**Hand-over after the visit: open-source swarm robots for hire**

The customer hires out sets of small robots to universities and science museums for courses on swarm behaviour. They need a swarm robot on two geared wheels that charges itself from the floor. Sets go out every week, and students handle, press and knock the robots all day. They want 100 a year.

What they asked for:

- **Storage:** each robot stands in a crate cell 85 x 85 mm and 75 mm high. It weighs 90 g at most, because one person carries a crate of fifty.
- **Charging floor:** they already own it. Its coils lie under 2 mm of acrylic and charge a receiver whose coil is up to 10 mm from theirs.
- **Running:** one hour on a charge, at 0.7 W with everything on. The supply is 3.7 V nominal, like the rest of their fleet.
- **Movement:** it crosses a 1 m table within 90 s and turns on the spot.
- **Sensing:** it notices a wall or another robot 10 mm before contact, straight ahead and at both front quarters.
- **Radio:** it reports its charge to their 433 MHz base station.
- **Handling:** a finger pressing with 5 N anywhere on top of the body, running or not, does no damage. If it rears up, it must not fall on its back.
- **Between hires:** their technician changes the battery or either wheel's drive with one screwdriver and no soldering. Software is reloaded, and the robot switched off, without opening it.

Use is indoors, on smooth, dry tables.

We are a small laboratory workshop for electronics and instruments. A hundred robots a year won't carry dedicated tooling for large pieces, and one technician assembles everything by hand.

**Design reasoning**

## What a hired robot has to bear

Three cases size the structure.

- **Rolling.** The mass budget is 69 g. The pieces add up to nearer 77 g, so I use 0.76 N. At a friction coefficient of 0.8, a wheel carrying half of that slips at 0.38 N x 0.8 x 14.5 mm = 4 mN m.
- **A finger over one wheel.** That wheel then carries about 5 N and slips at 5 x 0.8 x 14.5 = 58 mN m.
- **Rearing up.** Something must catch the robot before its centre of mass passes behind the axle.

## The charging gap sets the wheel

The motors lie on the main board, and the charging receiver hangs under it, so wheel radius fixes the coil's height. From the axle down I subtract 5 mm of motor, 1.6 of board, 0.3 of ferrite shield, 0.5 of backing sheet and 0.7 of coil. A 29 mm wheel leaves 14.5 - 8.1 = 6.4 mm above the floor, or 8.4 mm to the transmitter.

| Choice | Taken | Rejected | Why it loses |
|---|---|---|---|
| Wheel | 29 mm | 32 mm | 9.9 mm to the transmitter leaves no margin on 10 |
| Chassis | the main board | plastic tray under the board | about 6 g more (2,800 mm² x 2 mm) and a second set of fixings |
| Motors | end to end | staggered | the wheels need an extra gear pair to share one axle line |
| Third contact | one front skid | skids front and rear | four fixed contacts can unload a drive wheel |
| Motor clamp | one bracket | one per motor | the axles would line up only as well as two sets of holes in the board |

## Two drives on one line

Each drive is a bought 10 x 12 mm brushed gearmotor, 400:1. At 10 rpm the wheel rolls 29π x 10/60 = 15 mm/s, and the rotor turns at 4,000 rpm. It gives 30 mN m lasting and 120 mN m peak, against 4 mN m in rolling. The 58 mN m case exceeds the lasting figure, so it may only be brief. A finger may stay longer, so each motor's driver limits the current. It is set so that a held wheel pulls 2 N at its tyre, or 2 x 14.5 = 29 mN m, still far above the 4 in rolling. The current that gives this has to be found by test before release.

The gearbox faces are 54.6 mm apart and the tyres' middles 70.5 mm, so each tyre hangs 7.95 mm outside its gearbox. At 5 N, with the motor off:

- The rear bush carries 5 x 8.0/5.9 = 6.8 N on 1.5 x 0.7 mm, or 6.5 MPa. The shaft is weakest where it thins to 1.5 mm behind its gear: 6.8 x 3.55 / 0.33 mm³ = 73 MPa. Driven at 29 mN m, the tooth force (29/2.7 = 11 N) and the tyre's 2 N raise that to 110 MPa at most.
- The front bush carries 5 x 13.9/5.9 = 12 N on 3 x 1.3 mm, or 3 MPa.

One bracket straddles both motors. Foam pads press each can down on the board and forward against one common wall, which lines up the axles. A nose bears on each gearbox's face plate and takes the wheel's load. The bracket's top is the battery tray.

## Standing on three points

The cell is centred 6 mm ahead of the axle and keeps weight on the skid. I estimate the centre of mass at 3.5 mm ahead of the axle and 18.5 mm up, still to be measured. The skid then carries 0.1 N and drags with about 0.03 N, so a rolling ball isn't worth its extra pieces.

On those figures the front lifts when the robot climbs a slope of 11° (3.5/18.5) or gets an equal push. A lobe on the cover's rear wall ends 1.5 mm above the floor and touches down at about 3°, while the centre of mass is still ahead of the axle.

## A cover that lifts straight off

The hub slots are open at the bottom, so the cover drops over the wheels' hubs. The sensor windows are notches in the same edge. Four ribs and two screw bosses stand on the board and carry a finger's load into it. If a 10 mm strip of the 1.6 mm roof took 5 N alone across 60 mm, it would see 75 N mm / 4.27 mm³ = 18 MPa.

The tyres run 1 mm clear of the cover, and 0.15 mm when the motor (0.2), its shaft (0.1), the bracket (0.1), the cover (0.25) and the tyre on its rim (0.2) all take up their play.

## Sensing, radio and current

Three infrared sensors look ahead and 45° to each side. Their faces sit 4.5 mm inside the cover's outline, so an assumed 20 mm reach leaves about 15 mm of warning.

The 433 MHz module plugs through the roof into a tall socket on the board. The roof braces the socket's top.

Bare, the antenna would bend for good under about 0.2 N at its tip, against a finger's 5 N, and a finger on the radio's free end would lever on its four pins. So a hood stands on the roof over both, held by two screws, and its top is 70 mm above the floor. If a 10 mm strip of its 1.2 mm top took 5 N alone across 15.6 mm, it would see 19.5 N mm / 2.4 mm³ = 8 MPa. The roof, taken as a disc of 30 mm radius, gives about 0.3 mm, and the hood clears the radio's pins by 1 mm. A finger on the antenna's tube presses 1.5 mm behind the axle and sets the robot back on its tail.

The cell holds 3.7 V x 0.24 Ah = 0.89 Wh, or 1.27 h at 0.7 W. Even without their current limit, both motors stalled would draw 0.46 A in all, within the cell's lasting 0.48 A; both reversing would draw 0.72 A for a moment, within its 0.96 A peak. The slide switch under the board carries only the regulators' 0.5 mA enable current. The programming pads are on the open underside.

Two leads from each motor run through a gap between the motors to plugs behind the bracket. Three leads join the cell to its plug. The receiver's flat lead folds up through a notch in the board's rear edge. No lead crosses a moving joint.

## Pieces and how they are made

| Piece | Material | Process | What that asks of the shape |
|---|---|---|---|
| Cover | ABS | filament printing, roof down | ribs, bosses and windows rise from the roof without support |
| Main board | FR4, 1.6 mm | etched and routed | rounded inner corners |
| Motor bracket | PA12 | nylon powder printing | room for melted-in M2 inserts |
| Hood | PA12 | nylon powder printing | open below, so that loose powder comes out |
| Rim, 2 | PA12 | nylon powder printing, then broaching | chip room behind the shaft seat |
| Tyre, 2 | natural rubber | pressed in a small mould | tread grooves run straight across |
| Skid | acetal | turned | round about one axis |
| Antenna | phosphor bronze | bent and coiled, tinned | one bend, one helix |
| Foam pads, 4 + 1 | foam | laser-cut | flat outlines |

Nothing here needs a large tool. Gearmotors, cell, receiver, shield, sensors, radio module, connectors, switch, screws and inserts are bought, so another small workshop can build or repair the robot from the published files.

## Building and repairing

1. Solder the board, with its sensors, switch and sockets.
2. Solder two leads to each motor. Press each rim on its shaft while a blade behind the gearbox's middle plate backs the shaft. Stretch on the tyre.
3. Lay both drives on the board, set the bracket over them with its inserts and pads already in, and drive four screws from below with thread lock. Plug in the motors.
4. Stick on the shield and receiver and connect the lead. Screw on the skid.
5. Lay the cell in its tray and plug it in, switched off.
6. Lower the cover with its inserts and pad already in, and fit two screws from below. Solder the antenna to the radio and plug the radio in. Set the hood over it and fit two screws from above.

For a new cell, take out the hood's two screws, lift it off and pull the radio. Then take out the cover's two screws, lift the cover and unplug the cell. A drive needs four more screws and comes out with its wheel and leads. A worn tyre pulls off outside the cover.

## Check against the brief

| Target | Verdict |
|---|---|
| 85 x 85 x 75 mm | met: 65 x 77 x 70 mm |
| 90 g | met: 69 g budgeted, about 77 g added up |
| Coil within 10 mm | met: 8.4 mm, about 8.6 mm with the tyre stretched on its rim |
| 1 h at 0.7 W, 3.7 V | met with a new cell: 1.27 h, and until it has lost a fifth of its capacity |
| 1 m in 90 s, turns on the spot | met: 66 s; the wheels drive separately |
| 10 mm warning | to be tested: about 15 mm nominal, less on dark surfaces |
| Reports at 433 MHz | to be tested: antenna tuning and range, with the hood on |
| 5 N on top | to be tested: 8 MPa in the hood; 29 mN m against 30 lasting over a running wheel, once the current limit is set; 73 MPa in the shaft with the motor off and at most 110 driven, 34 MPa in the rim's seat, 18 MPa in the roof. Open: tipping at the front edge and the quarters |
| Not falling on its back | to be tested: caught at about 3°. Open: a push at the hood's top can carry it right over |
| Knocked all day | not shown: blows on a tyre, the hood's tube and the cover have to be worked out and tested |
| One screwdriver, no soldering | met: eight equal M2 screws, and the rest unplugs, if spare drives are kept with wheel, leads and plug fitted, and spare cells with their plug |
| Reloaded and switched off while closed | met: pads and switch are on the open underside |

Weak spots, none yet agreed with the customer; the held wheel also waits for the test of its current limit:

- **Antenna.** With the hood off, about 0.2 N at its tip still bends it for good. A spare radio with its antenna plugs in.
- **Tall hood.** A level push at its top tips the robot forward from about 0.2 N (0.76 x 20.5/70) and back over its tail from about 0.3 N (0.76 x 29.5/70). It falls back when released, unless it has been pushed right over. A longer tail or a lower antenna would help; the customer has to say what push it must stand.
- **Front edge and quarters.** More than about 1.2 N at the middle of the front edge (0.76 x 20.5/12.5) tips the robot forward over the skid, and about 0.8 N at a front quarter tips it over the skid and one wheel. At a rear quarter, 5 N can tip it over the tail and one wheel. It falls back when released. It needs lobes beside the front sensor's window and a wider tail, which aren't in the model yet.
- **Held wheel.** At the full 120 mN m, the edge of the rim's shaft seat would see about 70 MPa and might yield. At 29 mN m it sees about 17 MPa, so this too depends on the drivers' current limit.
- **No wheel sensing.** The robot can't measure its travel. How it finds a floor coil and stops over it must be worked out from the coils' size and spacing.
- **Thin posts.** One in line with a tyre's outer edge can pass outside the side sensor's reach. The customer has to say whether the tables carry any.

design.py (build123d, millimetres) builds the pieces and their assembly, and ends with product, the parts list, where each made piece names the folder of its shop programs. Its other words: bodies: what moves as one, the first standing still; joins: how the copies of a body hold; joints: a tree, each at 0 in the pose drawn; holds_by: the pair that keeps a setting, or hand, or load; stops: copies that meet at the end of a range; couples: gears, screws, belts and cables; rolls: how it runs on the floor; cables: drawn only; order: each copy with the way it comes from, and how far; show: about six seconds of the product at work; along: threaded on before the wire is fixed; yearly: how many are made in a year; spec: the ratings, loads, sizes and flows of such a product; drives: what moves each axis; unit: two parts of one bought reducer or screw. Part 1 of 2:

FILE: design.py
"""First build: a swarm robot on two geared wheels that charges from the floor. It faces -x; the axle lies along y."""

from math import acos, atan, cos, degrees, pi, radians, sin, tan

from build123d import *


# Wheels
WHEEL_D = 29
AXLE_Z = WHEEL_D / 2
TYRE_W, TYRE_SHOULDER = 6.5, 1.2
TYRE_GAP = 1  # to the cover
TREAD_COUNT, TREAD_W, TREAD_DEPTH = 60, 0.5, 0.2
TYRE_STRETCH = 0.6  # on the diameter
BEAD_W, BEAD_H, BEAD_PLAY = 2.4, 0.5, 0.4  # the tyre's bead lies in a groove of the rim
RIM_D, RIM_BORE, RIM_W, RIM_LIP = 22.4, 19.6, 6, 0.6
SPOKE_COUNT, SPOKE_W, SPOKE_DEPTH, SPOKE_ROUND, SPOKE_DISH = 10, 2.2, 4.5, 0.5, 0.4
HUB_D, HUB_L = 7.5, 8.4
DIMPLE_D, DIMPLE_DEPTH, HUB_HOLE = 3.6, 0.2, 1.5
HUB_GRIP, HUB_SEAT, HUB_END_ROOM = 0.08, 4.5, 0.03  # the broached D seat: how tight it is on the shaft, and how long; the bore's floor stops the shaft
HUB_CHIP_D = 3.6  # room for the broach's chips, behind the seat
WHEEL_TURN = -6
LEAD_IN = 0.4

# Cover
BODY_R, BODY_X = 32.5, -5.5
FLAT_Y = 27
BAY_Y, BAY_L = 31, 16  # the bays over the gearboxes
TYRE_Y = BAY_Y + TYRE_GAP + TYRE_W / 2  # half the track
CORNER_R, FLAT_BLEND, TOP_ROUND = 1.8, 4, 1.5
SKIRT_Z, TOP_Z = 7.1, 34.8
WALL, UPPER_WALL, BAND_Z, ROOF = 1.6, 1.2, 11, 1.6  # the wall is thicker in a band round the board
WINDOW_W, WINDOW_Z = 8, 16.2
SENSOR_ANGLES = (135, 180, 225)
HUB_SLOT = HUB_D + 1.6
STOP_ANGLES, STOP_W, STOP_DEPTH = (52, 157.5, 202.5, 308), 2, 1.8  # ribs that stand on the board
COVER_BOSSES = [((-17.2, -22.2), 270), ((16.6, 16.7), 37)]  # where a screw comes up through the board, and the way to the wall
COVER_SCREWS = [at for at, _ in COVER_BOSSES]
COVER_BOSS_D, COVER_WEB = 6, 3
TAIL_Z, TAIL_ROOT, TAIL_TIP, TAIL_R = 1.5, 20, 8, 4  # the tail meets the floor when the robot has reared by 3 degrees
SOCKET_PLAY = 0.3  # the roof braces the top of the radio's socket

# Gearmotor of the 10 x 12 mm class (N20), along z from its face
FACE_Y = 27.3
MOTOR_W, MOTOR_H = 12, 10
GEARBOX_L, CAN_L, MOTOR_L = 9, 15, 26
PLATE_T, MID_PLATE_Z = 0.7, -6.3
POST_D, POST_AT = 1.5, (3.2, -3.95)
FACE_HOLE_D, FACE_HOLE_X = 1.6, 4.5
BOSS_D, BOSS_H = 3.9, 0.6
SHAFT_D, SHAFT_FLAT, SHAFT_L, TAIL_D = 3, 2.5, 9.27, 1.5
RUN = 0.06  # play of the bushes and of the gears on their pins
CAN_T, CAP_L, CAP_BOSS_D, CAP_BOSS_H = 0.4, 1.2, 5, 1.3
TAG_X, TAG_W, TAG_T = 3.5, 1.5, 0.3
ROTOR_SHAFT_D, ARMATURE_D, ARMATURE_Z, ARMATURE_L, AIR_GAP = 1, 7.6, -19.5, 8, 0.2
COMMUTATOR_D, COMMUTATOR_Z, COMMUTATOR_L, BRUSH_T = 2, -22.6, 1.8, 0.3
PIN_D, PIN_A_ANGLE, GEAR_GAP, GEAR_SHIFT, BACKLASH = 0.6, 38, 0.1, 0.4, 0.02
# Five spur stages, 400:1: module, pinion's teeth, wheel's teeth, the wheel's lower face, its width
STAGES = [(0.15, 10, 36, -8.2, 0.8), (0.15, 9, 30, -5.5, 0.8), (0.15, 9, 30, -4.6, 0.9), (0.15, 9, 30, -3.6, 1.1), (0.2, 9, 27, -2.4, 1.6)]
CENTRES = [m * (pinion + wheel) / 2 for m, pinion, wheel, _, _ in STAGES]
PIN_B_ANGLE = PIN_A_ANGLE - degrees(acos((CENTRES[0] ** 2 + CENTRES[4] ** 2 - CENTRES[1] ** 2) / (2 * CENTRES[0] * CENTRES[4])))
PIN_A = Vector(CENTRES[0], 0).rotate(Axis.Z, PIN_A_ANGLE)
PIN_B = Vector(CENTRES[4], 0).rotate(Axis.Z, PIN_B_ANGLE)
GEAR_AXES = [Vector(), PIN_A, PIN_B, PIN_A, PIN_B, Vector()]  # rotor, four cluster gears, output

# Main board, which is the chassis
BOARD_T = 1.6
BOARD_TOP = AXLE_Z - MOTOR_H / 2
BOARD_Z = BOARD_TOP - BOARD_T
BOARD_PLAY = 0.25
BOARD_CORNER = 1
NOTCH_X, NOTCH_W, NOTCH_R = 22.8, 5.5, 1  # for the receiver's lead

# Screws ISO 7045 M2, in brass heat-set inserts
SCREW_D, SCREW_L, SCREW_HOLE, SCREW_PITCH = 2, 6, 2.2, 0.4
HEAD_D, HEAD_H = 4, 1.6
INSERT_D, INSERT_L, INSERT_HOLE_L = 3, 4, 5.5
WIDE_HOLE = 2.5  # in the board, for the screws that go into printed pieces

# Motor bracket: one saddle over both motors, pegged to the board
BRACKET_Y, LEAD_WAY_Y = 25, 4.5
BRACKET_WALL, BRACKET_ROOF, BRACKET_PLAY, GEAR_ROOM = 1.3, 2, 0.2, 0.5
BRACKET_W, BRACKET_H = MOTOR_W + 2 * (GEAR_ROOM + BRACKET_WALL), MOTOR_H + BRACKET_ROOF
EAR_X, EAR_Y, EAR_R = 9.9, 19, 3.2
LIP_T, LIP_H, LIP_W = 1.3, 2.2, 10
BRACKET_SCREWS = [(x, y) for y in (-EAR_Y, EAR_Y) for x in (-EAR_X, EAR_X)]
DOWEL_X, DOWEL_Y, DOWEL_D, DOWEL_L = -9.5, 14.2, 2, 1.4
DOWEL_HOLE, DOWEL_SLOT, DOWEL_LUG_W, DOWEL_LUG_H = 2.2, 2.8, 3.6, 2  # one peg stands in a hole, the other in a slot
TRAY_WALL, TRAY_H, TRAY_PLAY, TRAY_NOTCH = 1, 4, 0.4, 14

# Skid
SKID_X, SKID_D = -24, 6
SKID_THREAD, SKID_DRILL = 5, 5.7

# Pads of self-adhesive foam: one over each motor and one behind it
PAD_L, PAD_W, PAD_T, PAD_R, PAD_SQUEEZE = 10, 8, 1, 1, 0.35
MOTOR_PAD_Y = 11

# Cell 502030, 3.7 V, 240 mAh. It lies ahead of the axle, and so keeps the robot on its skid
CELL_W, CELL_L, CELL_T, CELL_END, CELL_X = 20, 32, 5, 3, -6
CELL_Y, CELL_Z = -CELL_END / 2, BOARD_TOP + BRACKET_H
CELL_PAD_L, CELL_PAD_W, CELL_PAD_T, CELL_PAD_SQUEEZE = 16, 12, 4, 1  # soft foam under the roof holds it in its tray, and leaves it room to swell
CELL_PAD_Z = CELL_Z + CELL_T - CELL_PAD_SQUEEZE

# Charging receiver and its shield, under the board. The coil's face is 6.4 above the floor, and 8.4 from a transmitter under 2 of acrylic:
# the charging floor is made for gaps up to 10
RECEIVER_X = -20.5
SHEET_L, SHEET_W, SHEET_T = 31, 24, 0.5
COIL_L, COIL_W, COIL_T, COIL_TURNS, COIL_WIRE = 29, 20, 0.7, 8, 0.75
CIRCUIT_L, CIRCUIT_W = 12, 21
SHIELD_W, SHIELD_T = 25, 0.3
RIBBON_W, RIBBON_T, RIBBON_IN = 3.5, 0.3, 3.5
RECEIVER_Z = BOARD_Z - SHIELD_T

# Infrared sensors
SENSOR_R, SENSOR_W, SENSOR_DEPTH, SENSOR_H = 28, 7, 2.5, 5.5
LENS_D, LENS_Y, LENS_Z = 2, 1.7, 3.8
LEG_OUT, LEG_PITCH, LEG_D, LEG_HOLE, LEG_BEAD = 1.1, 1.8, 0.5, 0.8, 1.1
LEG_YS = [(k - 1.5) * LEG_PITCH for k in range(4)]
LEAD_UNDER = 1  # how far clipped leads stand out under a board

# Radio module, on a header of 2.54 mm pitch with 0.64 mm pins
PITCH, POST, POST_HOLE = 2.54, 0.64, 1
HEADER_X = -29
HEADER_YS = [(k - 2) * PITCH for k in range(4)]
HEADER_Y = sum(HEADER_YS) / 4
RADIO_X, RADIO_L, RADIO_W, RADIO_T = -30.7, 31.5, 13.5, 1.2  # level, as it sits when pushed home
POST_DOWN, POST_UP, SOLDER_D, SOLDER_H = 6, 2.4, 1.9, 1
GROUND_HOLE_Y = 3
SOCKET_BODY, SOCKET_DEPTH, CONTACT_GRIP = 25.4, 6.4, 0.02  # one elevated socket, soldered in
RADIO_Z = BOARD_TOP + SOCKET_BODY + PITCH
CHIP_Y, CRYSTAL_Y = 1.5, -4.75  # on the module's underside
PASSIVE_XS, PASSIVE_Y = (-26.5, -24, -19), -5.7  # capacitors 0805 along its edge

# Antenna
STEM_X, STEM_H, STEM_UNDER, STEM_HOLE = -1.5, 6, 1.5, 0.6
WIRE_D, STEM_BEND = 0.5, 0.8
HELIX_R, HELIX_PITCH, HELIX_TURNS = 3, 1.1, 20
STEM_L = STEM_UNDER + RADIO_T + STEM_H - STEM_BEND

# Hood: stands on the roof over the radio, with a tube over the antenna
HOOD_X, HOOD_L, HOOD_W, HOOD_H, HOOD_R, HOOD_WALL = -11.25, 43.5, 18, 8.5, 3, 1.2
HOOD_TUBE_X, HOOD_TUBE_D, HOOD_TUBE_H = STEM_X + HELIX_R, 13.4, 35.2  # its top is 70 above the floor
HOOD_EAR_Y, HOOD_EAR_T = 13, 1.6
HOOD_SCREWS = [(-22, HOOD_EAR_Y), (7, -HOOD_EAR_Y)]  # clear of the cell

# Sockets on the main board. JST SH and GH: width, depth, height, pitch, the plug's height above the socket
SH, GH = (4, 2.9, 4.25, 1, 2), (7, 4.25, 4.05, 1.25, 3.2)
MOTOR_SOCKET_X, MOTOR_SOCKET_Y = 10.5, 3.1
CELL_SOCKET_AT = (18.9, 8.4)
SOCKET_WALL, KEY_W, PLUG_GRIP = 0.45, 0.8, 0.04
FFC_X, FFC_L, FFC_W, FFC_H, FFC_SLOT_Z = 21.6, 5.6, 7.1, 2, 0.7  # Hirose FH12, 6 ways at 0.5 mm; FFC_X is its mouth
SWITCH_AT = (-18.3, 19.6)  # under the board
SWITCH_L, SWITCH_W, SWITCH_H, SWITCH_TRAVEL, KNOB, KNOB_OUT = 9, 3.6, 3.5, 2, 1.5, 2
PEG_X, PEG_D = 3.4, 0.9
ISP_AT = (-18.6, -15.8)  # programming pads under the board, for a Tag-Connect TC2030 plug, which three holes key
ISP_HOLES, ISP_HOLE = [(-PITCH, 0), (PITCH, -0.4 * PITCH), (PITCH, 0.4 * PITCH)], 1
LEAD_D = 0.8

BASE = (Align.CENTER, Align.CENTER, Align.MIN)
HANG = (Align.CENTER, Align.CENTER, Align.MAX)


def body_outline(inset, corner):
    """The body seen from above, inset from the cover's outside: a circle with two flats and a bay on each."""
    with BuildSketch() as outline:
        with Locations((BODY_X, 0)):
            Circle(BODY_R - inset)
        Rectangle(4 * BODY_R, 2 * (FLAT_Y - inset), mode=Mode.INTERSECT)
        Rectangle(BAY_L - 2 * inset, 2 * (BAY_Y - inset))
        fillet(outline.vertices().filter_by(lambda v: abs(v.X) > BAY_L / 2 + 1 and abs(v.Y) > FLAT_Y / 2), FLAT_BLEND - inset)
        fillet(outline.vertices().filter_by_position(Axis.X, -BAY_L / 2 - 1, BAY_L / 2 + 1), corner)
    return outline.sketch


def round_body(angle, radius, z=0.0):
    """A place on a circle about the body's middle, its x pointing outward."""
    return Pos(BODY_X, 0, z) * Rot(0, 0, angle) * Pos(radius, 0)


def make_cover():
    inner_r, ceiling = BODY_R - WALL, TOP_Z - ROOF
    with BuildPart() as cover:
        extrude(Plane.XY.offset(SKIRT_Z) * body_outline(0, CORNER_R), TOP_Z - SKIRT_Z)
        fillet(cover.edges().group_by(Axis.Z)[-1], TOP_ROUND)
        with BuildSketch():
            add(body_outline(0, CORNER_R))
            offset(amount=-WALL)
        extrude(amount=ceiling, mode=Mode.SUBTRACT)
        with BuildSketch(Plane.XY.offset(BAND_Z)):
            add(body_outline(0, CORNER_R))
            offset(amount=-UPPER_WALL)
        extrude(amount=ceiling - BAND_Z, mode=Mode.SUBTRACT)
        chamfer(cover.faces().filter_by(Plane.XY).sort_by(Axis.Z)[1].inner_wires()[0].edges(), 0.3)
        # Lead-in for the board
        chamfer(cover.faces().sort_by(Axis.Z)[0].inner_wires()[0].edges(), LEAD_IN)
        # Tail: a round-edged lobe of the rear wall
        with BuildSketch(Plane.XZ.shift_origin((BODY_X, 0, 0))) as section:
            with Locations((inner_r, TAIL_Z)):
                Rectangle(WALL, BOARD_Z - TAIL_Z, align=Align.MIN)
            fillet(section.vertices().group_by(Axis.Y)[0], 0.6)
        wall = revolve(axis=Axis((BODY_X, 0, 0), (0, 0, 1)), mode=Mode.PRIVATE)
        with BuildSketch(Plane.YZ) as lobe:
            Polygon((-TAIL_ROOT / 2, BOARD_Z), (-TAIL_TIP / 2, TAIL_Z), (TAIL_TIP / 2, TAIL_Z), (TAIL_ROOT / 2, BOARD_Z), align=None)
            fillet(lobe.vertices().group_by(Axis.Y)[0], TAIL_R)
        add(wall & extrude(amount=BODY_R, mode=Mode.PRIVATE))
        # Stop ribs
        with Locations([round_body(a, inner_r - STOP_DEPTH, BOARD_TOP) for a in STOP_ANGLES]):
            Box(STOP_DEPTH + WALL / 2, STOP_W, ceiling - BOARD_TOP, align=(Align.MIN, Align.CENTER, Align.MIN))
        # Screw bosses, webbed to the wall, with holes for the inserts
        with BuildSketch(Plane.XY.offset(BOARD_TOP)):
            with Locations([Location(at, way) for at, way in COVER_BOSSES]):
                Circle(COVER_BOSS_D / 2)
                Rectangle((COVER_BOSS_D + WALL) / 2, COVER_WEB, align=(Align.MIN, Align.CENTER))
        extrude(amount=ceiling - BOARD_TOP)
        with Locations([(x, y, BOARD_TOP) for x, y in COVER_SCREWS]):
            Cylinder(INSERT_D / 2, INSERT_HOLE_L, align=BASE, mode=Mode.SUBTRACT)
        # Land for the cell's pad, on a rib that stiffens the roof
        land_h = ceiling - CELL_PAD_Z - CELL_PAD_T
        with Locations((CELL_X, CELL_Y, ceiling)):
            Box(CELL_PAD_W, CELL_PAD_L, land_h, align=HANG)
        with Locations((CELL_X - CELL_PAD_W / 2, 0, ceiling)):
            Box(UPPER_WALL, 2 * FLAT_Y - UPPER_WALL, land_h, align=(Align.MIN, Align.CENTER, Align.MAX))
        # Sensor windows
        with Locations([round_body(a, BODY_R) for a in SENSOR_ANGLES]):
            Box(4 * WALL, WINDOW_W, WINDOW_Z, align=BASE, mode=Mode.SUBTRACT)
        # Slots for the wheel hubs
        with BuildSketch(Plane.XZ):
            SlotCenterToCenter(2 * AXLE_Z, HUB_SLOT, rotation=90)
        extrude(amount=BAY_Y + 1, both=True, mode=Mode.SUBTRACT)
        # Opening for the radio's socket
        with Locations((HEADER_X, HEADER_Y, TOP_Z)):
            Box(PITCH + 2 * SOCKET_PLAY, 4 * PITCH + 2 * SOCKET_PLAY, ROOF, align=HANG, mode=Mode.SUBTRACT)
        underside = cover.faces().filter_by(Plane.XY).filter_by_position(Axis.Z, ceiling - 0.01, ceiling + 0.01)[0]
        chamfer(underside.inner_wires().sort_by(Axis.X)[0].edges(), 2 * LEAD_IN)
        # Bosses under the roof for the hood's inserts
        with Locations([(x, y, TOP_Z) for x, y in HOOD_SCREWS]):
            Cylinder(COVER_BOSS_D / 2, INSERT_HOLE_L, align=HANG)
            Cylinder(INSERT_D / 2, INSERT_HOLE_L, align=HANG, mode=Mode.SUBTRACT)
    return cover.part


def board_outline():
    with BuildSketch() as outline:
        add(body_outline(WALL + BOARD_PLAY, BOARD_CORNER))
        with Locations((NOTCH_X + NOTCH_W / 2, 0)):
            RectangleRounded(NOTCH_W, NOTCH_W, NOTCH_R, mode=Mode.SUBTRACT)
    return outline.sketch


def make_main_board():
    with BuildPart() as board:
        extrude(board_outline(), BOARD_T)
        with Locations(*BRACKET_SCREWS, *COVER_SCREWS):
            Hole(WIDE_HOLE / 2)
        with Locations((SKID_X, 0)):
            Hole(SCREW_HOLE / 2)
        with BuildSketch():
            with Locations((DOWEL_X, -DOWEL_Y)):
                Circle(DOWEL_HOLE / 2)
            with Locations((DOWEL_X, DOWEL_Y)):
                SlotOverall(DOWEL_SLOT, DOWEL_HOLE, rotation=90)
        extrude(amount=BOARD_T, mode=Mode.SUBTRACT)
        with Locations([(ISP_AT[0] + x, ISP_AT[1] + y) for x, y in ISP_HOLES]):
            Hole(ISP_HOLE / 2)
        with Locations([(HEADER_X, y) for y in HEADER_YS]):
            Hole(POST_HOLE / 2)
        with Locations([round_body(a, SENSOR_R + LEG_OUT) * Pos(0, y) for a in SENSOR_ANGLES for y in LEG_YS]):
            Hole(LEG_HOLE / 2)
        with Locations([(SWITCH_AT[0] + x, SWITCH_AT[1]) for x in (-PEG_X, PEG_X)]):
            Hole(PEG_D / 2)
    return board.part


def make_motor_bracket():
    """A saddle over both motors, with the cell's tray on top. Foam presses each can onto the board and against the front wall, which lines the axles up.
    The round part of the room stops a gearbox's rear plate, and a lip its face plate."""
    front, room_w = -MOTOR_W / 2, MOTOR_W + 2 * BRACKET_PLAY
    shoulder_y, lip_y = FACE_Y - GEARBOX_L - BRACKET_PLAY, FACE_Y + BRACKET_PLAY
    tray_w, tray_l, pad_seat = CELL_W + 2 * TRAY_PLAY, CELL_L + 2 * TRAY_PLAY, PAD_T - PAD_SQUEEZE
    with BuildPart() as bracket:
        with Locations((0, BRACKET_Y / 2)):
            Box(BRACKET_W, BRACKET_Y, BRACKET_H, align=BASE)
        # Ears, and the lug with its peg
        with BuildSketch():
            with Locations((0, EAR_Y)):
                SlotCenterToCenter(2 * EAR_X, 2 * EAR_R)
        extrude(amount=INSERT_HOLE_L)
        with BuildSketch():
            with Locations((DOWEL_X, (DOWEL_Y + EAR_Y) / 2)):
                SlotCenterToCenter(EAR_Y - DOWEL_Y, DOWEL_LUG_W, rotation=90)
        extrude(amount=DOWEL_LUG_H)
        with Locations((DOWEL_X, DOWEL_Y)):
            Cylinder(DOWEL_D / 2, DOWEL_L, align=HANG)
        chamfer(bracket.edges().group_by(Axis.Z)[0], LEAD_IN)
        with Locations((-EAR_X, EAR_Y), (EAR_X, EAR_Y)):
            Hole(INSERT_D / 2, BRACKET_H * 2)
        # Room for the can, with its lead-in
        with BuildSketch(Plane.XZ):
            with Locations((front + room_w / 2, MOTOR_H / 2)):
                Circle(room_w / 2)
                Rectangle(room_w, MOTOR_H + 2 * BRACKET_PLAY, mode=Mode.INTERSECT)
            with Locations((front + room_w / 2, 0)):
                Rectangle(room_w, MOTOR_H)
                Trapezoid(room_w + 2 * LEAD_IN, LEAD_IN, 45, align=(Align.CENTER, Align.MIN))
        extrude(amount=-shoulder_y, mode=Mode.SUBTRACT)
        # Seats of the foam pads, over the can and behind it
        with Locations((0, MOTOR_PAD_Y)):
            Box(PAD_W + 2 * BRACKET_PLAY, PAD_L + 2 * BRACKET_PLAY, MOTOR_H + pad_seat, align=BASE, mode=Mode.SUBTRACT)
            Box(MOTOR_W / 2 + pad_seat, PAD_L + 2 * BRACKET_PLAY, (MOTOR_H + PAD_W) / 2 + BRACKET_PLAY, align=(Align.MIN, Align.CENTER, Align.MIN), mode=Mode.SUBTRACT)
        # Room for the gearbox, clear of its open gears
        with Locations((0, shoulder_y)):
            Box(MOTOR_W + 2 * GEAR_ROOM, GEARBOX_L, MOTOR_H + GEAR_ROOM, align=(Align.CENTER, Align.MIN, Align.MIN), mode=Mode.SUBTRACT)
        # The nose bears on the face plate, and so takes the wheel's load; its lip has a lead-in
        with BuildSketch(Plane.YZ):
            Polygon((BRACKET_Y, MOTOR_H + GEAR_ROOM), (BRACKET_Y + GEAR_ROOM, MOTOR_H), (lip_y, MOTOR_H), (lip_y, MOTOR_H - LIP_H + LEAD_IN), (lip_y + LEAD_IN, MOTOR_H - LIP_H),
                    (lip_y + LIP_T, MOTOR_H - LIP_H), (lip_y + LIP_T, BRACKET_H), (BRACKET_Y, BRACKET_H), align=None)
        extrude(amount=LIP_W / 2, both=True)
        mirror(about=Plane.XZ)
        # Way for the motors' leads, open to the rear
        with Locations((front, 0)):
            Box(BRACKET_W, 2 * LEAD_WAY_Y, BRACKET_H - TRAY_WALL, align=(Align.MIN, Align.CENTER, Align.MIN), mode=Mode.SUBTRACT)
        # The cell's tray, with notches for two fingers and for the leads
        with Locations((CELL_X, 0, BRACKET_H - TRAY_WALL)):
            Box(tray_w + 2 * TRAY_WALL, tray_l + 2 * TRAY_WALL, TRAY_WALL + TRAY_H, align=BASE)
        with Locations((CELL_X, 0, BRACKET_H)):
            Box(tray_w, tray_l, TRAY_H, align=BASE, mode=Mode.SUBTRACT)
        chamfer(bracket.faces().sort_by(Axis.Z)[-1].inner_wires()[0].edges(), LEAD_IN)
        with Locations((CELL_X, 0, BRACKET_H)):
            Box(2 * tray_w, TRAY_NOTCH, TRAY_H, align=BASE, mode=Mode.SUBTRACT)
        with Locations((CELL_X, tray_l / 2, BRACKET_H)):
            Box(tray_w, CELL_END + 2 * TRAY_PLAY, TRAY_H, align=(Align.MIN, Align.MAX, Align.MIN), mode=Mode.SUBTRACT)
    return bracket.part


def shaft_section(grip=0.0):
    """The 3 mm gearmotor shaft, 2.5 mm across its flat, or a seat that is tight on it by grip."""
    with BuildSketch() as section:
        Circle((SHAFT_D - grip) / 2)
        with Locations((SHAFT_FLAT - (SHAFT_D + grip) / 2, 0)):
            Rectangle(SHAFT_D, SHAFT_D, align=(Align.MIN, Align.CENTER), mode=Mode.SUBTRACT)
    return section.sketch


def make_rim():
    """About z, its middle plane at z = 0, its face toward +z."""
    face, outer, inner = RIM_W / 2, RIM_D / 2, RIM_BORE / 2
    groove, floor = (BEAD_W + BEAD_PLAY) / 2, outer - BEAD_H
    hub_face, hub_end, bore_end = face - SPOKE_DISH, face - HUB_L, FACE_Y + SHAFT_L + HUB_END_ROOM - TYRE_Y
    with BuildPart() as rim:
        # Spokes, dished toward the hub
        with BuildSketch(Plane.YZ):
            with Locations((0, face - SPOKE_DEPTH / 2 - SPOKE_DISH / 2)):
                RectangleRounded(SPOKE_W, SPOKE_DEPTH, SPOKE_ROUND)
        spoke = extrude(amount=(inner + floor) / 2, mode=Mode.PRIVATE)
        with PolarLocations(0, SPOKE_COUNT):
            add(spoke)
        with BuildSketch(Plane.XZ):
            Polygon((0, hub_face), (HUB_D / 2 + 1, hub_face), (inner, face), (0, face), align=None)
        revolve(axis=Axis.Z, mode=Mode.SUBTRACT)
        # Barrel with the bead's groove
        with BuildSketch(Plane.XZ):
            Polygon((inner, -face), (outer - LEAD_IN, -face), (outer, LEAD_IN - face), (outer, -groove), (floor, -groove), (floor, groove),
                    (outer, groove), (outer, face), (outer - RIM_LIP, face), (inner, face - 1), align=None)
        revolve(axis=Axis.Z)
        # Hub
        with Locations((0, 0, hub_end)):
            Cylinder(HUB_D / 2, hub_face - hub_end, align=BASE)
        # D seat with its lead-in, and the chip room behind it
        extrude(Plane.XY.offset(hub_end) * shaft_section(HUB_GRIP), HUB_SEAT, mode=Mode.SUBTRACT)
        chamfer(rim.faces().sort_by(Axis.Z)[0].inner_wires()[0].edges(), LEAD_IN)
        with Locations((0, 0, bore_end)):
            Cylinder(HUB_CHIP_D / 2, bore_end - hub_end - HUB_SEAT, align=HANG, mode=Mode.SUBTRACT)
        with Locations((0, 0, hub_face)):
            CounterBoreHole(HUB_HOLE / 2, DIMPLE_D / 2, DIMPLE_DEPTH)
    return rim.part


def make_tyre():
    seat = (RIM_D - TYRE_STRETCH) / 2
    with BuildPart() as tyre:
        with BuildSketch(Plane.XZ) as section:
            with Locations((seat, 0)):
                Rectangle(WHEEL_D / 2 - seat, TYRE_W, align=(Align.MIN, Align.CENTER))
            fillet(section.vertices().group_by(Axis.X)[-1], TYRE_SHOULDER)
            fillet(section.vertices().group_by(Axis.X)[0], 0.3)
            with Locations((seat, 0)):
                RectangleRounded(2 * BEAD_H, BEAD_W, 0.3)
        revolve(axis=Axis.Z)
        # Cross grooves between the tread's ribs
        with PolarLocations(WHEEL_D / 2, TREAD_COUNT, 180 / TREAD_COUNT):
            Box(2 * TREAD_DEPTH, TREAD_W, TYRE_W, mode=Mode.SUBTRACT)
    return tyre.part


def make_skid():
    """A round-ended foot, the third floor contact; its top is tapped M2."""
    tap_r = (SCREW_D - SCREW_PITCH) / 2
    with BuildPart() as skid:
        with BuildSketch(Plane.XZ):
            with BuildLine():
                RadiusArc((0, 0), (SKID_D / 2, SKID_D / 2), -SKID_D / 2)
                Polyline((SKID_D / 2, SKID_D / 2), (SKID_D / 2, BOARD_Z), (SCREW_D / 2, BOARD_Z), (SCREW_D / 2, BOARD_Z - SKID_THREAD),
                         (tap_r, BOARD_Z - SKID_THREAD), (tap_r, BOARD_Z - SKID_DRILL), (0, BOARD_Z - SKID_DRILL - tap_r / tan(radians(59))), (0, 0))
            make_face()
        revolve(axis=Axis.Z)
    return skid.part


def make_antenna():
    """A stem along z and a right-handed helix."""
    rise = atan(HELIX_PITCH / (2 * pi * HELIX_R))
    with BuildPart() as antenna:
        with BuildLine(Plane.YZ) as stem:
            straight = Line((0, 0), (0, STEM_L))
            JernArc(straight @ 1, straight % 1, STEM_BEND, 90 - degrees(rise))
        with BuildSketch():
            Circle(WIRE_D / 2)
        sweep(path=stem.wire())
        start = Vector(0, -STEM_BEND * (1 - sin(rise)), STEM_L + STEM_BEND * cos(rise))
        path = Edge.make_helix(HELIX_PITCH, HELIX_PITCH, HELIX_R)
        with BuildSketch(Plane(path @ 0, z_dir=path % 0)):
            Circle(WIRE_D / 2)
        turn = sweep(path=path, is_frenet=True, mode=Mode.PRIVATE)
        with Locations([Location(start + (HELIX_R, 0, k * HELIX_PITCH), 180) for k in range(HELIX_TURNS)]):
            add(turn)
    return antenna.part


def make_hood():
    """Keeps a finger off the radio and its antenna, and carries its load into the roof."""
    with BuildPart() as hood:
        with BuildSketch():
            with Locations((HOOD_X, 0)):
                RectangleRounded(HOOD_L, HOOD_W, HOOD_R)
        extrude(amount=HOOD_H)
        fillet(hood.edges().group_by(Axis.Z)[-1], TOP_ROUND)
        with Locations((HOOD_TUBE_X, 0)):
            Cylinder(HOOD_TUBE_D / 2, HOOD_TUBE_H, align=BASE)
        fillet(hood.edges().group_by(Axis.Z)[-1], TOP_ROUND)
        # Ears for the screws
        with BuildSketch():
            with Locations([(x, y / 2) for x, y in HOOD_SCREWS]):
                SlotCenterToCenter(HOOD_EAR_Y, 2 * EAR_R, rotation=90)
        extrude(amount=HOOD_EAR_T)
        # Room for the radio and its antenna, open below
        with BuildSketch():
            with Locations((HOOD_X, 0)):
                RectangleRounded(HOOD_L - 2 * HOOD_WALL, HOOD_W - 2 * HOOD_WALL, HOOD_R - HOOD_WALL)
        extrude(amount=HOOD_H - HOOD_WALL, mode=Mode.SUBTRACT)
        with Locations((HOOD_TUBE_X, 0)):
            Cylinder(HOOD_TUBE_D / 2 - HOOD_WALL, HOOD_TUBE_H - HOOD_WALL, align=BASE, mode=Mode.SUBTRACT)
        with Locations(*HOOD_SCREWS):
            Hole(WIDE_HOLE / 2)
    return hood.part


def make_foam_pad():
    with BuildPart() as pad:
        with BuildSketch():
            RectangleRounded(PAD_L, PAD_W, PAD_R)
        extrude(amount=PAD_T)
    return pad.part


def make_cell_pad():
    with BuildPart() as pad:
        with BuildSketch():
            RectangleRounded(CELL_PAD_W, CELL_PAD_L, PAD_R)
        extrude(amount=CELL_PAD_T)
    return pad.part


# Bought: the gearmotor


def gear_outline(module, teeth, shift):
    """Involute teeth of 20 degrees, the first one on +x."""
    pressure = radians(20)
    pitch_r = module * teeth / 2
    base_r, tip_r, root_r = pitch_r * cos(pressure), pitch_r + module * (1 + shift), pitch_r - module * (1.25 - shift)
    half = (module * (pi / 2 + 2 * shift * tan(pressure)) - BACKLASH) / (2 * pitch_r) + tan(pressure) - pressure
    low_r = max(base_r, root_r)

    def flank(radius, tooth, side):
        roll = acos(min(base_r / radius, 1))
        return Vector(radius, 0).rotate(Axis.Z, tooth * 360 / teeth + side * degrees(half - tan(roll) + roll))

    with BuildSketch() as outline:
        with BuildLine():
            for k in range(teeth):
                for side in (-1, 1):
                    ThreePointArc(*[flank(r, k, side) for r in (low_r, (low_r + tip_r) / 2, tip_r)])
                Line(flank(tip_r, k, -1), flank(tip_r, k, 1))
                foot, next_foot = flank(low_r, k, 1), flank(low_r, k + 1, -1)
                ThreePointArc(foot, (foot + next_foot).normalized() * (root_r - 0.01), next_foot)
        make_face()
    return outline.sketch


def gear_turns():
    """The angle at which each shaft's teeth mesh, from the rotor to the output."""
    turns = [WHEEL_TURN]
    for k in reversed(range(len(STAGES))):
        _, pinion, wheel, _, _ = STAGES[k]
        line = Vector(1, 0).get_signed_angle(GEAR_AXES[k] - GEAR_AXES[k + 1], Vector(0, 0, 1))
        turns.insert(0, line + 180 + 180 / pinion - (turns[0] - line) * wheel / pinion)
    return turns


def can_section(inset=0.0):
    with BuildSketch() as section:
        Circle(MOTOR_W / 2 - inset)
        Rectangle(MOTOR_W, MOTOR_H - 2 * inset, mode=Mode.INTERSECT)
    return section.sketch


def make_gearbox_frame():
    """Three brass plates on two posts, the output bush and the two gear pins."""
    posts = [POST_AT, (-POST_AT[0], -POST_AT[1])]
    spacer_z = STAGES[4][3]
    with BuildPart() as frame:
        with BuildSketch(*[Plane.XY.offset(z) for z in (-GEARBOX_L, MID_PLATE_Z, -PLATE_T)]):
            RectangleRounded(MOTOR_W, MOTOR_H, 0.6)
        extrude(amount=PLATE_T)
        with Locations(posts):
            Cylinder(POST_D / 2, GEARBOX_L, align=HANG)
        Cylinder(BOSS_D / 2, BOSS_H, align=BASE)
        with Locations((0, 0, BOSS_H)):
            Hole((SHAFT_D + RUN) / 2, BOSS_H + PLATE_T)
            Hole((TAIL_D + RUN) / 2)
        with Locations((-FACE_HOLE_X, 0), (FACE_HOLE_X, 0)):
            Hole(FACE_HOLE_D / 2, PLATE_T)
        # The first gear's long pinion passes the middle plate
        with Locations(PIN_A + (0, 0, MID_PLATE_Z)):
            Cylinder(1, PLATE_T, align=BASE, mode=Mode.SUBTRACT)
        with Locations(PIN_A):
            Cylinder(PIN_D / 2, GEARBOX_L, align=HANG)
            Cylinder(0.5, -spacer_z, align=HANG)
        with Locations(PIN_B):
            Cylinder(PIN_D / 2, -MID_PLATE_Z, align=HANG)
    return frame.part


def cluster_gear(stage):
    """The wheel of one stage, and on it the pinion of the next."""
    module, _, wheel, low, width = STAGES[stage]
    next_module, pinion, _, next_low, next_width = STAGES[stage + 1]
    with BuildPart() as gear:
        extrude(Plane.XY.offset(low) * gear_outline(module, wheel, -GEAR_SHIFT), width, dir=(0, 0, 1))
        extrude(Plane.XY.offset(low + width) * gear_outline(next_module, pinion, GEAR_SHIFT), next_low + next_width + GEAR_GAP / 2 - low - width, dir=(0, 0, 1))
        Hole((PIN_D + RUN) / 2, GEARBOX_L)
    return gear.part


def make_first_gear():
    return cluster_gear(0)


def make_second_gear():
    return cluster_gear(1)


def make_third_gear():
    return cluster_gear(2)


def make_fourth_gear():
    return cluster_gear(3)


def make_output_shaft():
    module, _, wheel, low, width = STAGES[-1]
    flat_z = BOSS_H + 0.6
    with BuildPart() as shaft:
        extrude(Plane.XY.offset(flat_z) * shaft_section(), SHAFT_L - flat_z)
        chamfer(shaft.edges().group_by(Axis.Z)[-1], 0.2)
        with Locations((0, 0, low)):
            Cylinder(SHAFT_D / 2, flat_z - low, align=BASE)
            Cylinder(TAIL_D / 2, low - MID_PLATE_Z, align=HANG)
        extrude(Plane.XY.offset(low) * gear_outline(module, wheel, -GEAR_SHIFT), width, dir=(0, 0, 1))
        # Collar in front of the middle plate's bush
        with Locations((0, 0, MID_PLATE_Z + PLATE_T + GEAR_GAP)):
            Cylinder(1, 1, align=BASE)
    return shaft.part


def make_motor_can():
    length = CAN_L - CAP_L
    with BuildPart() as can:
        extrude(Plane.XY.offset(-GEARBOX_L) * can_section(), -length)
        extrude(Plane.XY.offset(-GEARBOX_L - 2 * CAN_T) * can_section(CAN_T), -length, mode=Mode.SUBTRACT)
        Hole((ROTOR_SHAFT_D + RUN) / 2, MOTOR_L)
    return can.part


def make_motor_magnet():
    with BuildPart() as magnet:
        with BuildSketch(Plane.XY.offset(ARMATURE_Z - 0.5)):
            add(can_section(CAN_T))
            Circle(ARMATURE_D / 2 + AIR_GAP, mode=Mode.SUBTRACT)
            Polygon((0, 0), (MOTOR_W / 2, -MOTOR_H), (MOTOR_W / 2, MOTOR_H), align=None, mode=Mode.INTERSECT)
        extrude(amount=ARMATURE_L + 1)
    return magnet.part


def make_motor_cap():
    rear = -GEARBOX_L - CAN_L
    with BuildPart() as cap:
        extrude(Plane.XY.offset(rear) * can_section(), CAP_L)
        with Locations((0, 0, rear)):
            Cylinder(CAP_BOSS_D / 2, CAP_BOSS_H, align=HANG)
        Hole((ROTOR_SHAFT_D + RUN) / 2, MOTOR_L)
        with Locations((-TAG_X, 0, rear), (TAG_X, 0, rear)):
            Box(TAG_T, TAG_W, CAP_L, align=BASE, mode=Mode.SUBTRACT)
    return cap.part


def make_motor_brush():
    """A solder tag, and the leaf that runs from it to the commutator."""
    tip_x = COMMUTATOR_D / 2 + RUN / 2
    leaf_z = COMMUTATOR_Z + COMMUTATOR_L / 3
    with BuildPart() as brush:
        with Locations((TAG_X, 0, -MOTOR_L)):
            Box(TAG_T, TAG_W, MOTOR_L + leaf_z + BRUSH_T, align=BASE)
        with Locations((tip_x, 0, leaf_z)):
            Box(TAG_X - tip_x, TAG_W, BRUSH_T, align=(Align.MIN, Align.CENTER, Align.MIN))
    return brush.part


def make_motor_rotor():
    """Shaft, three wound poles, commutator and pinion."""
    module, pinion, _, low, width = STAGES[0]
    tail_z = -GEARBOX_L - CAN_L - CAP_BOSS_H
    with BuildPart() as rotor:
        with Locations((0, 0, tail_z)):
            Cylinder(ROTOR_SHAFT_D / 2, low - tail_z, align=BASE)
        extrude(Plane.XY.offset(low) * gear_outline(module, pinion, GEAR_SHIFT), width, dir=(0, 0, 1))
        with BuildSketch(Plane.XY.offset(ARMATURE_Z)):
            Circle(ARMATURE_D / 2)
            with PolarLocations(ARMATURE_D / 2, 3):
                Rectangle(ARMATURE_D / 2, 0.9, mode=Mode.SUBTRACT)
        extrude(amount=ARMATURE_L)
        with Locations((0, 0, ARMATURE_Z + ARMATURE_L / 2)):
            with PolarLocations(2, 3, 60):
                Box(2, 3, ARMATURE_L + 2)
        with Locations((0, 0, COMMUTATOR_Z)):
            Cylinder(COMMUTATOR_D / 2, COMMUTATOR_L, align=BASE)
    return rotor.part


# Bought: fasteners


def make_screw():
    with BuildPart() as screw:
        Cylinder(HEAD_D / 2, HEAD_H, align=BASE)
        fillet(screw.edges().group_by(Axis.Z)[-1], 0.8)
        Cylinder(SCREW_D / 2, SCREW_L, align=HANG)
        with Locations((0, 0, HEAD_H)):
            for turn in (0, 90):
                Box(2, 0.5, 1, rotation=(0, 0, turn), align=HANG, mode=Mode.SUBTRACT)
    return screw.part


def make_insert():
    with BuildPart() as insert:
        Cylinder(INSERT_D / 2, INSERT_L, align=HANG)
        Hole(SCREW_D / 2)
    return insert.part


# Bought: supply


def make_battery():
    """A pouch cell; its protection circuit and thermistor lie under the tape at the +y end."""
    with BuildPart() as cell:
        Box(CELL_W, CELL_L - CELL_END, CELL_T, align=BASE)
        fillet(cell.edges().filter_by(Axis.Y), 1.2)
        with Locations((0, CELL_L / 2, CELL_T / 2)):
            Box(CELL_W - 1, CELL_END, CELL_T - 1.5)
    return cell.part


def make_shield():
    with BuildPart() as shield:
        with BuildSketch():
            RectangleRounded(SHEET_L + CIRCUIT_L, SHIELD_W, 2, align=(Align.MIN, Align.CENTER))
        extrude(amount=-SHIELD_T)
    return shield.part


def make_receiver_sheet():
    """Backing sheet, rectifier circuit and the flat lead that folds up round the board's notch."""
    end = SHEET_L + CIRCUIT_L
    low, high = -SHEET_T / 2, BOARD_TOP + FFC_SLOT_Z + RIBBON_T / 2 - RECEIVER_Z
    fold = NOTCH_X + 0.5 - RECEIVER_X
    with BuildPart() as sheet:
        Box(SHEET_L, SHEET_W, SHEET_T, align=(Align.MIN, Align.CENTER, Align.MAX))
        with Locations((SHEET_L, 0)):
            Box(CIRCUIT_L, CIRCUIT_W, SHEET_T, align=(Align.MIN, Align.CENTER, Align.MAX))
        with Locations((SHEET_L + CIRCUIT_L / 2, 0, -SHEET_T)):
            Box(4, 4, COIL_T, align=HANG)
            with GridLocations(4, 12, 2, 2):
                Box(1.6, 3.2, COIL_T, align=HANG)
        with BuildSketch(Plane.XZ):
            with BuildLine():
                Line((end - 1, low), (fold, low))
                ThreePointArc((fold, low), (fold + (high - low) / 2, (low + high) / 2), (fold, high))
                Line((fold, high), (FFC_X - RIBBON_IN - RECEIVER_X, high))
            trace(line_width=RIBBON_T)
        extrude(amount=RIBBON_W / 2, both=True)
    return sheet.part


def make_receiver_coil():
    """A flat winding on the backing sheet; the grooves are the gaps between its turns."""
    with BuildPart() as coil:
        with BuildSketch():
            RectangleRounded(COIL_L, COIL_W, 7)
            RectangleRounded(COIL_L - 2 * COIL_TURNS * COIL_WIRE, COIL_W - 2 * COIL_TURNS * COIL_WIRE, 1, mode=Mode.SUBTRACT)
        extrude(amount=-COIL_T)
        with BuildSketch(Plane.XY.offset(-COIL_T)):
            for k in range(1, COIL_TURNS):
                for inset, mode in ((k * COIL_WIRE - 0.1, Mode.ADD), (k * COIL_WIRE + 0.1, Mode.SUBTRACT)):
                    RectangleRounded(COIL_L - 2 * inset, COIL_W - 2 * inset, 7 - inset, mode=mode)
        extrude(amount=0.2, mode=Mode.SUBTRACT)
    return coil.part


def jst_socket(size):
    """An upright socket; a rib of the plug runs in the slot of its +y wall."""
    width, depth, height, _, _ = size
    with BuildPart() as socket:
        Box(width, depth, height, align=BASE)
        with Locations((0, 0, 1)):
            Box(width - 2 * SOCKET_WALL, depth - 2 * SOCKET_WALL, height, align=BASE, mode=Mode.SUBTRACT)
        with Locations((0, depth / 2, 1)):
            Box(KEY_W, 2 * SOCKET_WALL, height, align=BASE, mode=Mode.SUBTRACT)
    return socket.part


def jst_plug(size):
    width, depth, height, _, proud = size
    with BuildPart() as plug:
        with Locations((0, 0, 1)):
            Box(width - 2 * SOCKET_WALL + PLUG_GRIP, depth - 2 * SOCKET_WALL + PLUG_GRIP, height - 1, align=BASE)
        with Locations((0, depth / 2 - SOCKET_WALL, 1.5)):
            Box(KEY_W - 0.1, 2 * SOCKET_WALL, height - 1.5, align=BASE)
        with Locations((0, 0, height)):
            Box(width, depth, proud, align=BASE)
    return plug.part


def make_motor_socket():
    return jst_socket(SH)


def make_motor_plug():
    return jst_plug(SH)


def make_battery_socket():
    return jst_socket(GH)


def make_battery_plug():
    return jst_plug(GH)


def make_receiver_socket():
    with BuildPart() as socket:
        Box(FFC_L, FFC_W, FFC_H, align=(Align.MAX, Align.CENTER, Align.MIN))
        with Locations((0, 0, FFC_SLOT_Z)):
            Box(RIBBON_IN, RIBBON_W, RIBBON_T, align=(Align.MAX, Align.CENTER, Align.MIN), mode=Mode.SUBTRACT)
    return socket.part


def make_power_switch():
    """Hangs under the board, its knob toward +y."""
    with BuildPart() as case:
        Box(SWITCH_L, SWITCH_W, SWITCH_H, align=HANG)
        with Locations((-PEG_X, 0), (PEG_X, 0)):
            Cylinder(PEG_D / 2 - 0.05, 0.8, align=BASE)
        with Locations((0, 0, -SWITCH_H / 2)):
            Box(2 * KNOB + SWITCH_TRAVEL + 1, KNOB + RUN, KNOB + RUN, mode=Mode.SUBTRACT)
            Box(KNOB + SWITCH_TRAVEL, SWITCH_W, KNOB + RUN, align=(Align.CENTER, Align.MIN, Align.CENTER), mode=Mode.SUBTRACT)
    return case.part


def make_switch_slider():
    with BuildPart() as slider:
        Box(2 * KNOB, KNOB, KNOB)
        Box(KNOB, SWITCH_W / 2 + KNOB_OUT, KNOB, align=(Align.CENTER, Align.MIN, Align.CENTER))
    return slider.part


# Bought: sensors and radio


def make_infrared_sensor():
    """Emitter and phototransistor side by side, looking along +x from the face at x = 0."""
    with BuildPart() as sensor:
        Box(SENSOR_DEPTH, SENSOR_W, SENSOR_H, align=(Align.MAX, Align.CENTER, Align.MIN))
        with BuildSketch(Plane.YZ):
            with Locations((-LENS_Y, LENS_Z), (LENS_Y, LENS_Z)):
                Circle(LENS_D / 2)
        extrude(amount=-0.4, mode=Mode.SUBTRACT)
    return sensor.part


def make_sensor_leg():
    """Leaves the sensor's face and turns down through the board, with its bead of solder."""
    bend, top = 0.5, 1.2
    with BuildPart() as leg:
        with BuildLine(Plane.XZ) as path:
            FilletPolyline((0, top), (LEG_OUT, top), (LEG_OUT, -BOARD_T - LEAD_UNDER), radius=bend)
        with BuildSketch(Plane.YZ):
            with Locations((0, top)):
                Circle(LEG_D / 2)
        sweep(path=path.wire())
        with Locations((LEG_OUT, 0)):
            Cone(LEG_BEAD / 2, LEG_D / 2 + 0.05, top - bend - 0.1, align=BASE)
    return leg.part


def make_radio_socket():
    """An elevated socket strip, 1 x 4, with square tails."""
    with BuildPart() as socket:
        with Locations((0, HEADER_Y)):
            Box(PITCH, 4 * PITCH, SOCKET_BODY, align=BASE)
        with Locations([(0, y) for y in HEADER_YS]):
            Box(POST, POST, BOARD_T + LEAD_UNDER, align=HANG)
        with Locations([(0, y, SOCKET_BODY) for y in HEADER_YS]):
            Box(POST - CONTACT_GRIP, POST - CONTACT_GRIP, SOCKET_DEPTH, align=HANG, mode=Mode.SUBTRACT)
    return socket.part


def make_radio_board():
    with BuildPart() as board:
        with Locations((RADIO_X, 0)):
            Box(RADIO_L, RADIO_W, RADIO_T, align=(Align.MIN, Align.CENTER, Align.MIN))
        with Locations([(HEADER_X, y) for y in (*HEADER_YS, 2 * PITCH)]):
            Hole(POST_HOLE / 2)
        with Locations([(STEM_X, y) for y in (-GROUND_HOLE_Y, 0, GROUND_HOLE_Y)]):
            Hole(POST_HOLE / 2)
    return board.part


def make_antenna_pad():
    """The plated hole for the antenna, with a bead of solder on each face."""
    with BuildPart() as pad:
        with BuildSketch(Plane.XZ):
            Polygon((STEM_HOLE / 2, -SOLDER_H), (POST_HOLE / 2, -SOLDER_H), (SOLDER_D / 2, 0), (POST_HOLE / 2, 0), (POST_HOLE / 2, RADIO_T),
                    (SOLDER_D / 2, RADIO_T), (POST_HOLE / 2, RADIO_T + SOLDER_H), (STEM_HOLE / 2, RADIO_T + SOLDER_H), align=None)
        revolve(axis=Axis.Z)
    return pad.part


def make_radio_chip():
    with BuildPart() as chip:
        Box(4.4, 5.5, 1, align=HANG)
    return chip.part


def make_radio_crystal():
    with BuildPart() as crystal:
        with BuildSketch():
            RectangleRounded(3.2, 2.5, 0.3)
        extrude(amount=-0.9)
    return crystal.part


def make_radio_capacitor():
    with BuildPart() as capacitor:
        Box(1.25, 2, 0.85, align=HANG)
    return capacitor.part


def make_radio_header():
    with BuildPart() as header:
        with Locations([(0, y) for y in HEADER_YS]):
            Box(PITCH, PITCH, PITCH, align=HANG)
            Box(POST, POST, PITCH, align=HANG, mode=Mode.SUBTRACT)
    return header.part


def make_radio_pin():
    with BuildPart() as pin:
        with Locations((0, 0, RADIO_T + POST_UP)):
            Box(POST, POST, POST_UP + RADIO_T + PITCH + POST_DOWN, align=HANG)
        with Locations((0, 0, RADIO_T)):
            Cone(SOLDER_D / 2, POST_HOLE / 2, SOLDER_H, align=BASE)
    return pin.part

SIDES = {"left": -1, "right": 1}
MOTORS = [Plane((0, s * FACE_Y, AXLE_Z), x_dir=(-s, 0, 0), z_dir=(0, s, 0)).location for s in SIDES.values()]
WHEELS = [motor * Location((0, 0, TYRE_Y - FACE_Y), WHEEL_TURN) for motor in MOTORS]
GEARS = [[motor * Location(axis, turn) for motor in MOTORS] for axis, turn in zip(GEAR_AXES, gear_turns())]
SENSORS = [round_body(a, SENSOR_R, BOARD_TOP) for a in SENSOR_ANGLES]
MOTOR_SOCKETS = [Location((MOTOR_SOCKET_X, s * MOTOR_SOCKET_Y, BOARD_TOP), 90) for s in SIDES.values()]
CELL_SOCKET = Location((*CELL_SOCKET_AT, BOARD_TOP))
INSERTS = [*[Location((x, y, BOARD_TOP), (180, 0, 0)) for x, y in BRACKET_SCREWS + COVER_SCREWS], *[Location((x, y, TOP_Z)) for x, y in HOOD_SCREWS]]
TOP_PADS = [Location((0, s * MOTOR_PAD_Y, BOARD_TOP + MOTOR_H - PAD_SQUEEZE), 90) for s in SIDES.values()]
REAR_PADS = [Plane.YZ.shift_origin((0, s * MOTOR_PAD_Y, AXLE_Z)).offset(MOTOR_W / 2 - PAD_SQUEEZE).location for s in SIDES.values()]

if __name__ == "__main__":
    rim, tyre, pad = make_rim(), make_tyre(), make_foam_pad()
    frame, can, magnet, cap, brush = make_gearbox_frame(), make_motor_can(), make_motor_magnet(), make_motor_cap(), make_motor_brush()
    rotor, shaft = make_motor_rotor(), make_output_shaft()
    first, second, third, fourth = make_first_gear(), make_second_gear(), make_third_gear(), make_fourth_gear()
    screw, insert, sensor, leg = make_screw(), make_insert(), make_infrared_sensor(), make_sensor_leg()
    socket, plug, chip, capacitor, pin = make_motor_socket(), make_motor_plug(), make_radio_chip(), make_radio_capacitor(), make_radio_pin()
    assembly = Compound(children=[
        Location((0, 0, BOARD_Z)) * make_main_board(),  # Main board-1
        Location((0, 0, 0)) * make_cover(),  # Cover-1
        Location((0, 0, BOARD_TOP)) * make_motor_bracket(),  # Motor bracket-1
        *[Location((x, y, BOARD_Z), (180, 0, 0)) * screw for x, y in BRACKET_SCREWS],  # Bracket screw with thread lock
        Location((SKID_X, 0, BOARD_TOP)) * screw,  # Skid screw-1
        *[Location((x, y, BOARD_Z), (180, 0, 0)) * screw for x, y in COVER_SCREWS],  # Cover screw
        *[place * insert for place in INSERTS],  # Insert
        Location((SKID_X, 0, 0)) * make_skid(),  # Skid-1
        *[place * rim for place in WHEELS],  # Rim
        *[place * tyre for place in WHEELS],  # Tyre
        *[place * frame for place in MOTORS],  # Gearbox frame
        *[place * can for place in MOTORS],  # Motor can
        *[place * cap for place in MOTORS],  # Motor cap
        *[place * Rot(0, 0, turn) * magnet for place in MOTORS for turn in (0, 180)],  # Motor magnet
        *[place * Rot(0, 0, turn) * brush for place in MOTORS for turn in (0, 180)],  # Motor brush
        *[place * rotor for place in GEARS[0]],  # Motor rotor
        *[place * first for place in GEARS[1]],  # First gear
        *[place * second for place in GEARS[2]],  # Second gear
        *[place * third for place in GEARS[3]],  # Third gear
        *[place * fourth for place in GEARS[4]],  # Fourth gear
        *[place * shaft for place in GEARS[5]],  # Output shaft
        *[place * socket for place in MOTOR_SOCKETS],  # Motor socket
        *[place * plug for place in MOTOR_SOCKETS],  # Motor plug
        *[place * pad for place in TOP_PADS + REAR_PADS],  # Foam pad
        Location((CELL_X, CELL_Y, CELL_Z)) * make_battery(),  # Battery-1
        Location((CELL_X, CELL_Y, CELL_PAD_Z)) * make_cell_pad(),  # Cell pad-1
        CELL_SOCKET * make_battery_socket(),  # Battery socket-1
        CELL_SOCKET * make_battery_plug(),  # Battery plug-1
        Location((*SWITCH_AT, BOARD_Z)) * make_power_switch(),  # Power switch-1
        Location((SWITCH_AT[0] + SWITCH_TRAVEL / 2, SWITCH_AT[1], BOARD_Z - SWITCH_H / 2)) * make_switch_slider(),  # Switch slider-1
        Location((RECEIVER_X, 0, BOARD_Z)) * make_shield(),  # Shield-1
        Location((RECEIVER_X, 0, RECEIVER_Z)) * make_receiver_sheet(),  # Receiver sheet-1
        Location((RECEIVER_X + SHEET_L / 2, 0, RECEIVER_Z - SHEET_T)) * make_receiver_coil(),  # Receiver coil-1
        Location((FFC_X, 0, BOARD_TOP)) * make_receiver_socket(),  # Receiver socket-1
        *[place * sensor for place in SENSORS],  # Infrared sensor
        *[place * Pos(0, y) * leg for place in SENSORS for y in LEG_YS],  # Sensor leg
        Location((HEADER_X, 0, BOARD_TOP)) * make_radio_socket(),  # Radio socket-1
        Location((0, 0, RADIO_Z)) * make_radio_board(),  # Radio board-1
        Location((HEADER_X, 0, RADIO_Z)) * make_radio_header(),  # Radio header-1
        *[Location((HEADER_X, y, RADIO_Z)) * pin for y in HEADER_YS],  # Radio pin
        *[Location((RADIO_X + RADIO_L * k / 3, CHIP_Y, RADIO_Z)) * chip for k in (1, 2)],  # Radio chip
        Location((RADIO_X + RADIO_L / 2, CRYSTAL_Y, RADIO_Z)) * make_radio_crystal(),  # Radio crystal-1
        *[Location((x, PASSIVE_Y, RADIO_Z)) * capacitor for x in PASSIVE_XS],  # Radio capacitor
        Location((STEM_X, 0, RADIO_Z)) * make_antenna_pad(),  # Antenna pad-1
        Location((STEM_X, 0, RADIO_Z - STEM_UNDER)) * make_antenna(),  # Antenna-1
        Location((0, 0, TOP_Z)) * make_hood(),  # Hood-1
        *[Location((x, y, TOP_Z + HOOD_EAR_T)) * screw for x, y in HOOD_SCREWS],  # Hood screw
    ])

GEARMOTOR = "N20 geared DC motor 10 x 12, brushed, 3 V 0.5 W, with spur gearbox 400:1"
RADIO = "433 MHz serial radio module 3.3 V"
RECEIVER = "inductive charging receiver 5 V 0.5 A with flat lead"
SENSOR = "reflective infrared proximity sensor, side-looking, 20 mA"
SWITCH = "C&K JS102011SAQN slide switch SPDT 6 V 0.3 A, right angle"
TRAIN = ["Motor rotor", "First gear", "Second gear", "Third gear", "Fourth gear", "Output shaft"]
TRAIN_JOINTS = ["rotor", "first gear", "second gear", "third gear", "fourth gear", "wheel"]
NUMBERED = list(enumerate(SIDES, 1))
UP, DOWN = [0, 0, 1], [0, 0, -1]


def copies(name, count, first=1):
    return [f"{name}-{k}" for k in range(first, first + count)]


def gearmotor(n):
    return [f"{name}-{n}" for name in ("Gearbox frame", "Motor can", "Motor cap", *TRAIN)] + copies("Motor magnet", 2, 2 * n - 1) + copies("Motor brush", 2, 2 * n - 1)


def motor_lead(side, pole):
    """From a tag up between the motors and over to the plug; pole -1 is the front tag."""
    plug_y = side * MOTOR_SOCKET_Y + side * pole * SH[3] / 2
    plug_z, tag_y = BOARD_TOP + SH[2] + SH[4], side * (FACE_Y - MOTOR_L + 0.7)
    top_z = CELL_Z - TRAY_WALL - (0.9 if pole < 0 else 2.2)
    points = [["chassis", [pole * TAG_X, tag_y, AXLE_Z + TAG_W / 2], UP]]
    if pole < 0:
        points += [["chassis", [1.5, tag_y, top_z], [1, 0, 0]], ["chassis", [6, tag_y, top_z], [1, 0, 0]]]
    else:
        points += [["chassis", [(TAG_X + MOTOR_SOCKET_X) / 2, (tag_y + plug_y) / 2, top_z], [1, side * 0.2, 0]]]
    return {"d": LEAD_D, "finish": "red plastic" if pole > 0 else "black plastic", "through": points + [["chassis", [MOTOR_SOCKET_X, plug_y, plug_z], DOWN]]}


def battery_lead(pole):
    """From the cell's protection circuit down to its plug; pole 0 is the thermistor's lead."""
    x, y = CELL_SOCKET_AT
    return {"d": LEAD_D, "finish": ("black plastic", "yellow plastic", "red plastic")[pole + 1],
            "through": [["chassis", [CELL_X + (CELL_W - 1) / 2, CELL_Y + CELL_L / 2, CELL_Z + CELL_T / 2 + pole * GH[3]], [1, 0, 0]],
                        ["chassis", [x + pole * GH[3], y, BOARD_TOP + GH[2] + GH[4]], DOWN]]}


product = {
    "name": "Swarm mobile robot",
    "yearly": 100,
    "pieces": {
        "Cover": {"folder": "cover", "material": "ABS", "finish": "#ece9d6 plastic"},
        "Main board": {"folder": "main_board", "material": "FR4", "finish": "#1f7a48 plastic"},
        "Motor bracket": {"folder": "motor_bracket", "material": "PA12", "finish": "white plastic"},
        "Rim": {"folder": "rim", "material": "PA12", "finish": "#e9e7d4 plastic"},
        "Tyre": {"folder": "tyre", "material": "rubber NR", "finish": "black rubber"},
        "Skid": {"folder": "skid", "material": "acetal (POM)", "finish": "white plastic"},
        "Antenna": {"folder": "antenna", "material": "phosphor bronze", "finish": "tin"},
        "Hood": {"folder": "hood", "material": "PA12", "finish": "white plastic"},
        "Foam pad": {"folder": "foam_pad", "material": "foam", "finish": "dark grey plastic"},
        "Cell pad": {"folder": "cell_pad", "material": "foam", "finish": "dark grey plastic"},
        "Bracket screw with thread lock": {"bought": "ISO7045 M2x6"},
        "Skid screw": {"bought": "ISO7045 M2x6"},
        "Cover screw": {"bought": "ISO7045 M2x6"},
        "Hood screw": {"bought": "ISO7045 M2x6"},
        "Insert": {"bought": "INSERT M2x4"},
        "Gearbox frame": {"bought": GEARMOTOR, "material": "brass", "finish": "brass", "grams": 2.2},
        "Motor can": {"bought": GEARMOTOR, "material": "steel", "finish": "zinc steel", "grams": 2},
        "Motor cap": {"bought": GEARMOTOR, "material": "PA6", "finish": "black plastic", "grams": 0.2},
        "Motor magnet": {"bought": GEARMOTOR, "material": "ferrite", "finish": "dark grey plastic", "grams": 0.7},
        "Motor brush": {"bought": GEARMOTOR, "material": "phosphor bronze", "finish": "brass", "grams": 0.03},
        "Motor rotor": {"bought": GEARMOTOR, "material": "steel", "finish": "copper", "grams": 2.4},
        "First gear": {"bought": GEARMOTOR, "material": "steel", "finish": "steel", "grams": 0.15},
        "Second gear": {"bought": GEARMOTOR, "material": "steel", "finish": "steel", "grams": 0.1},
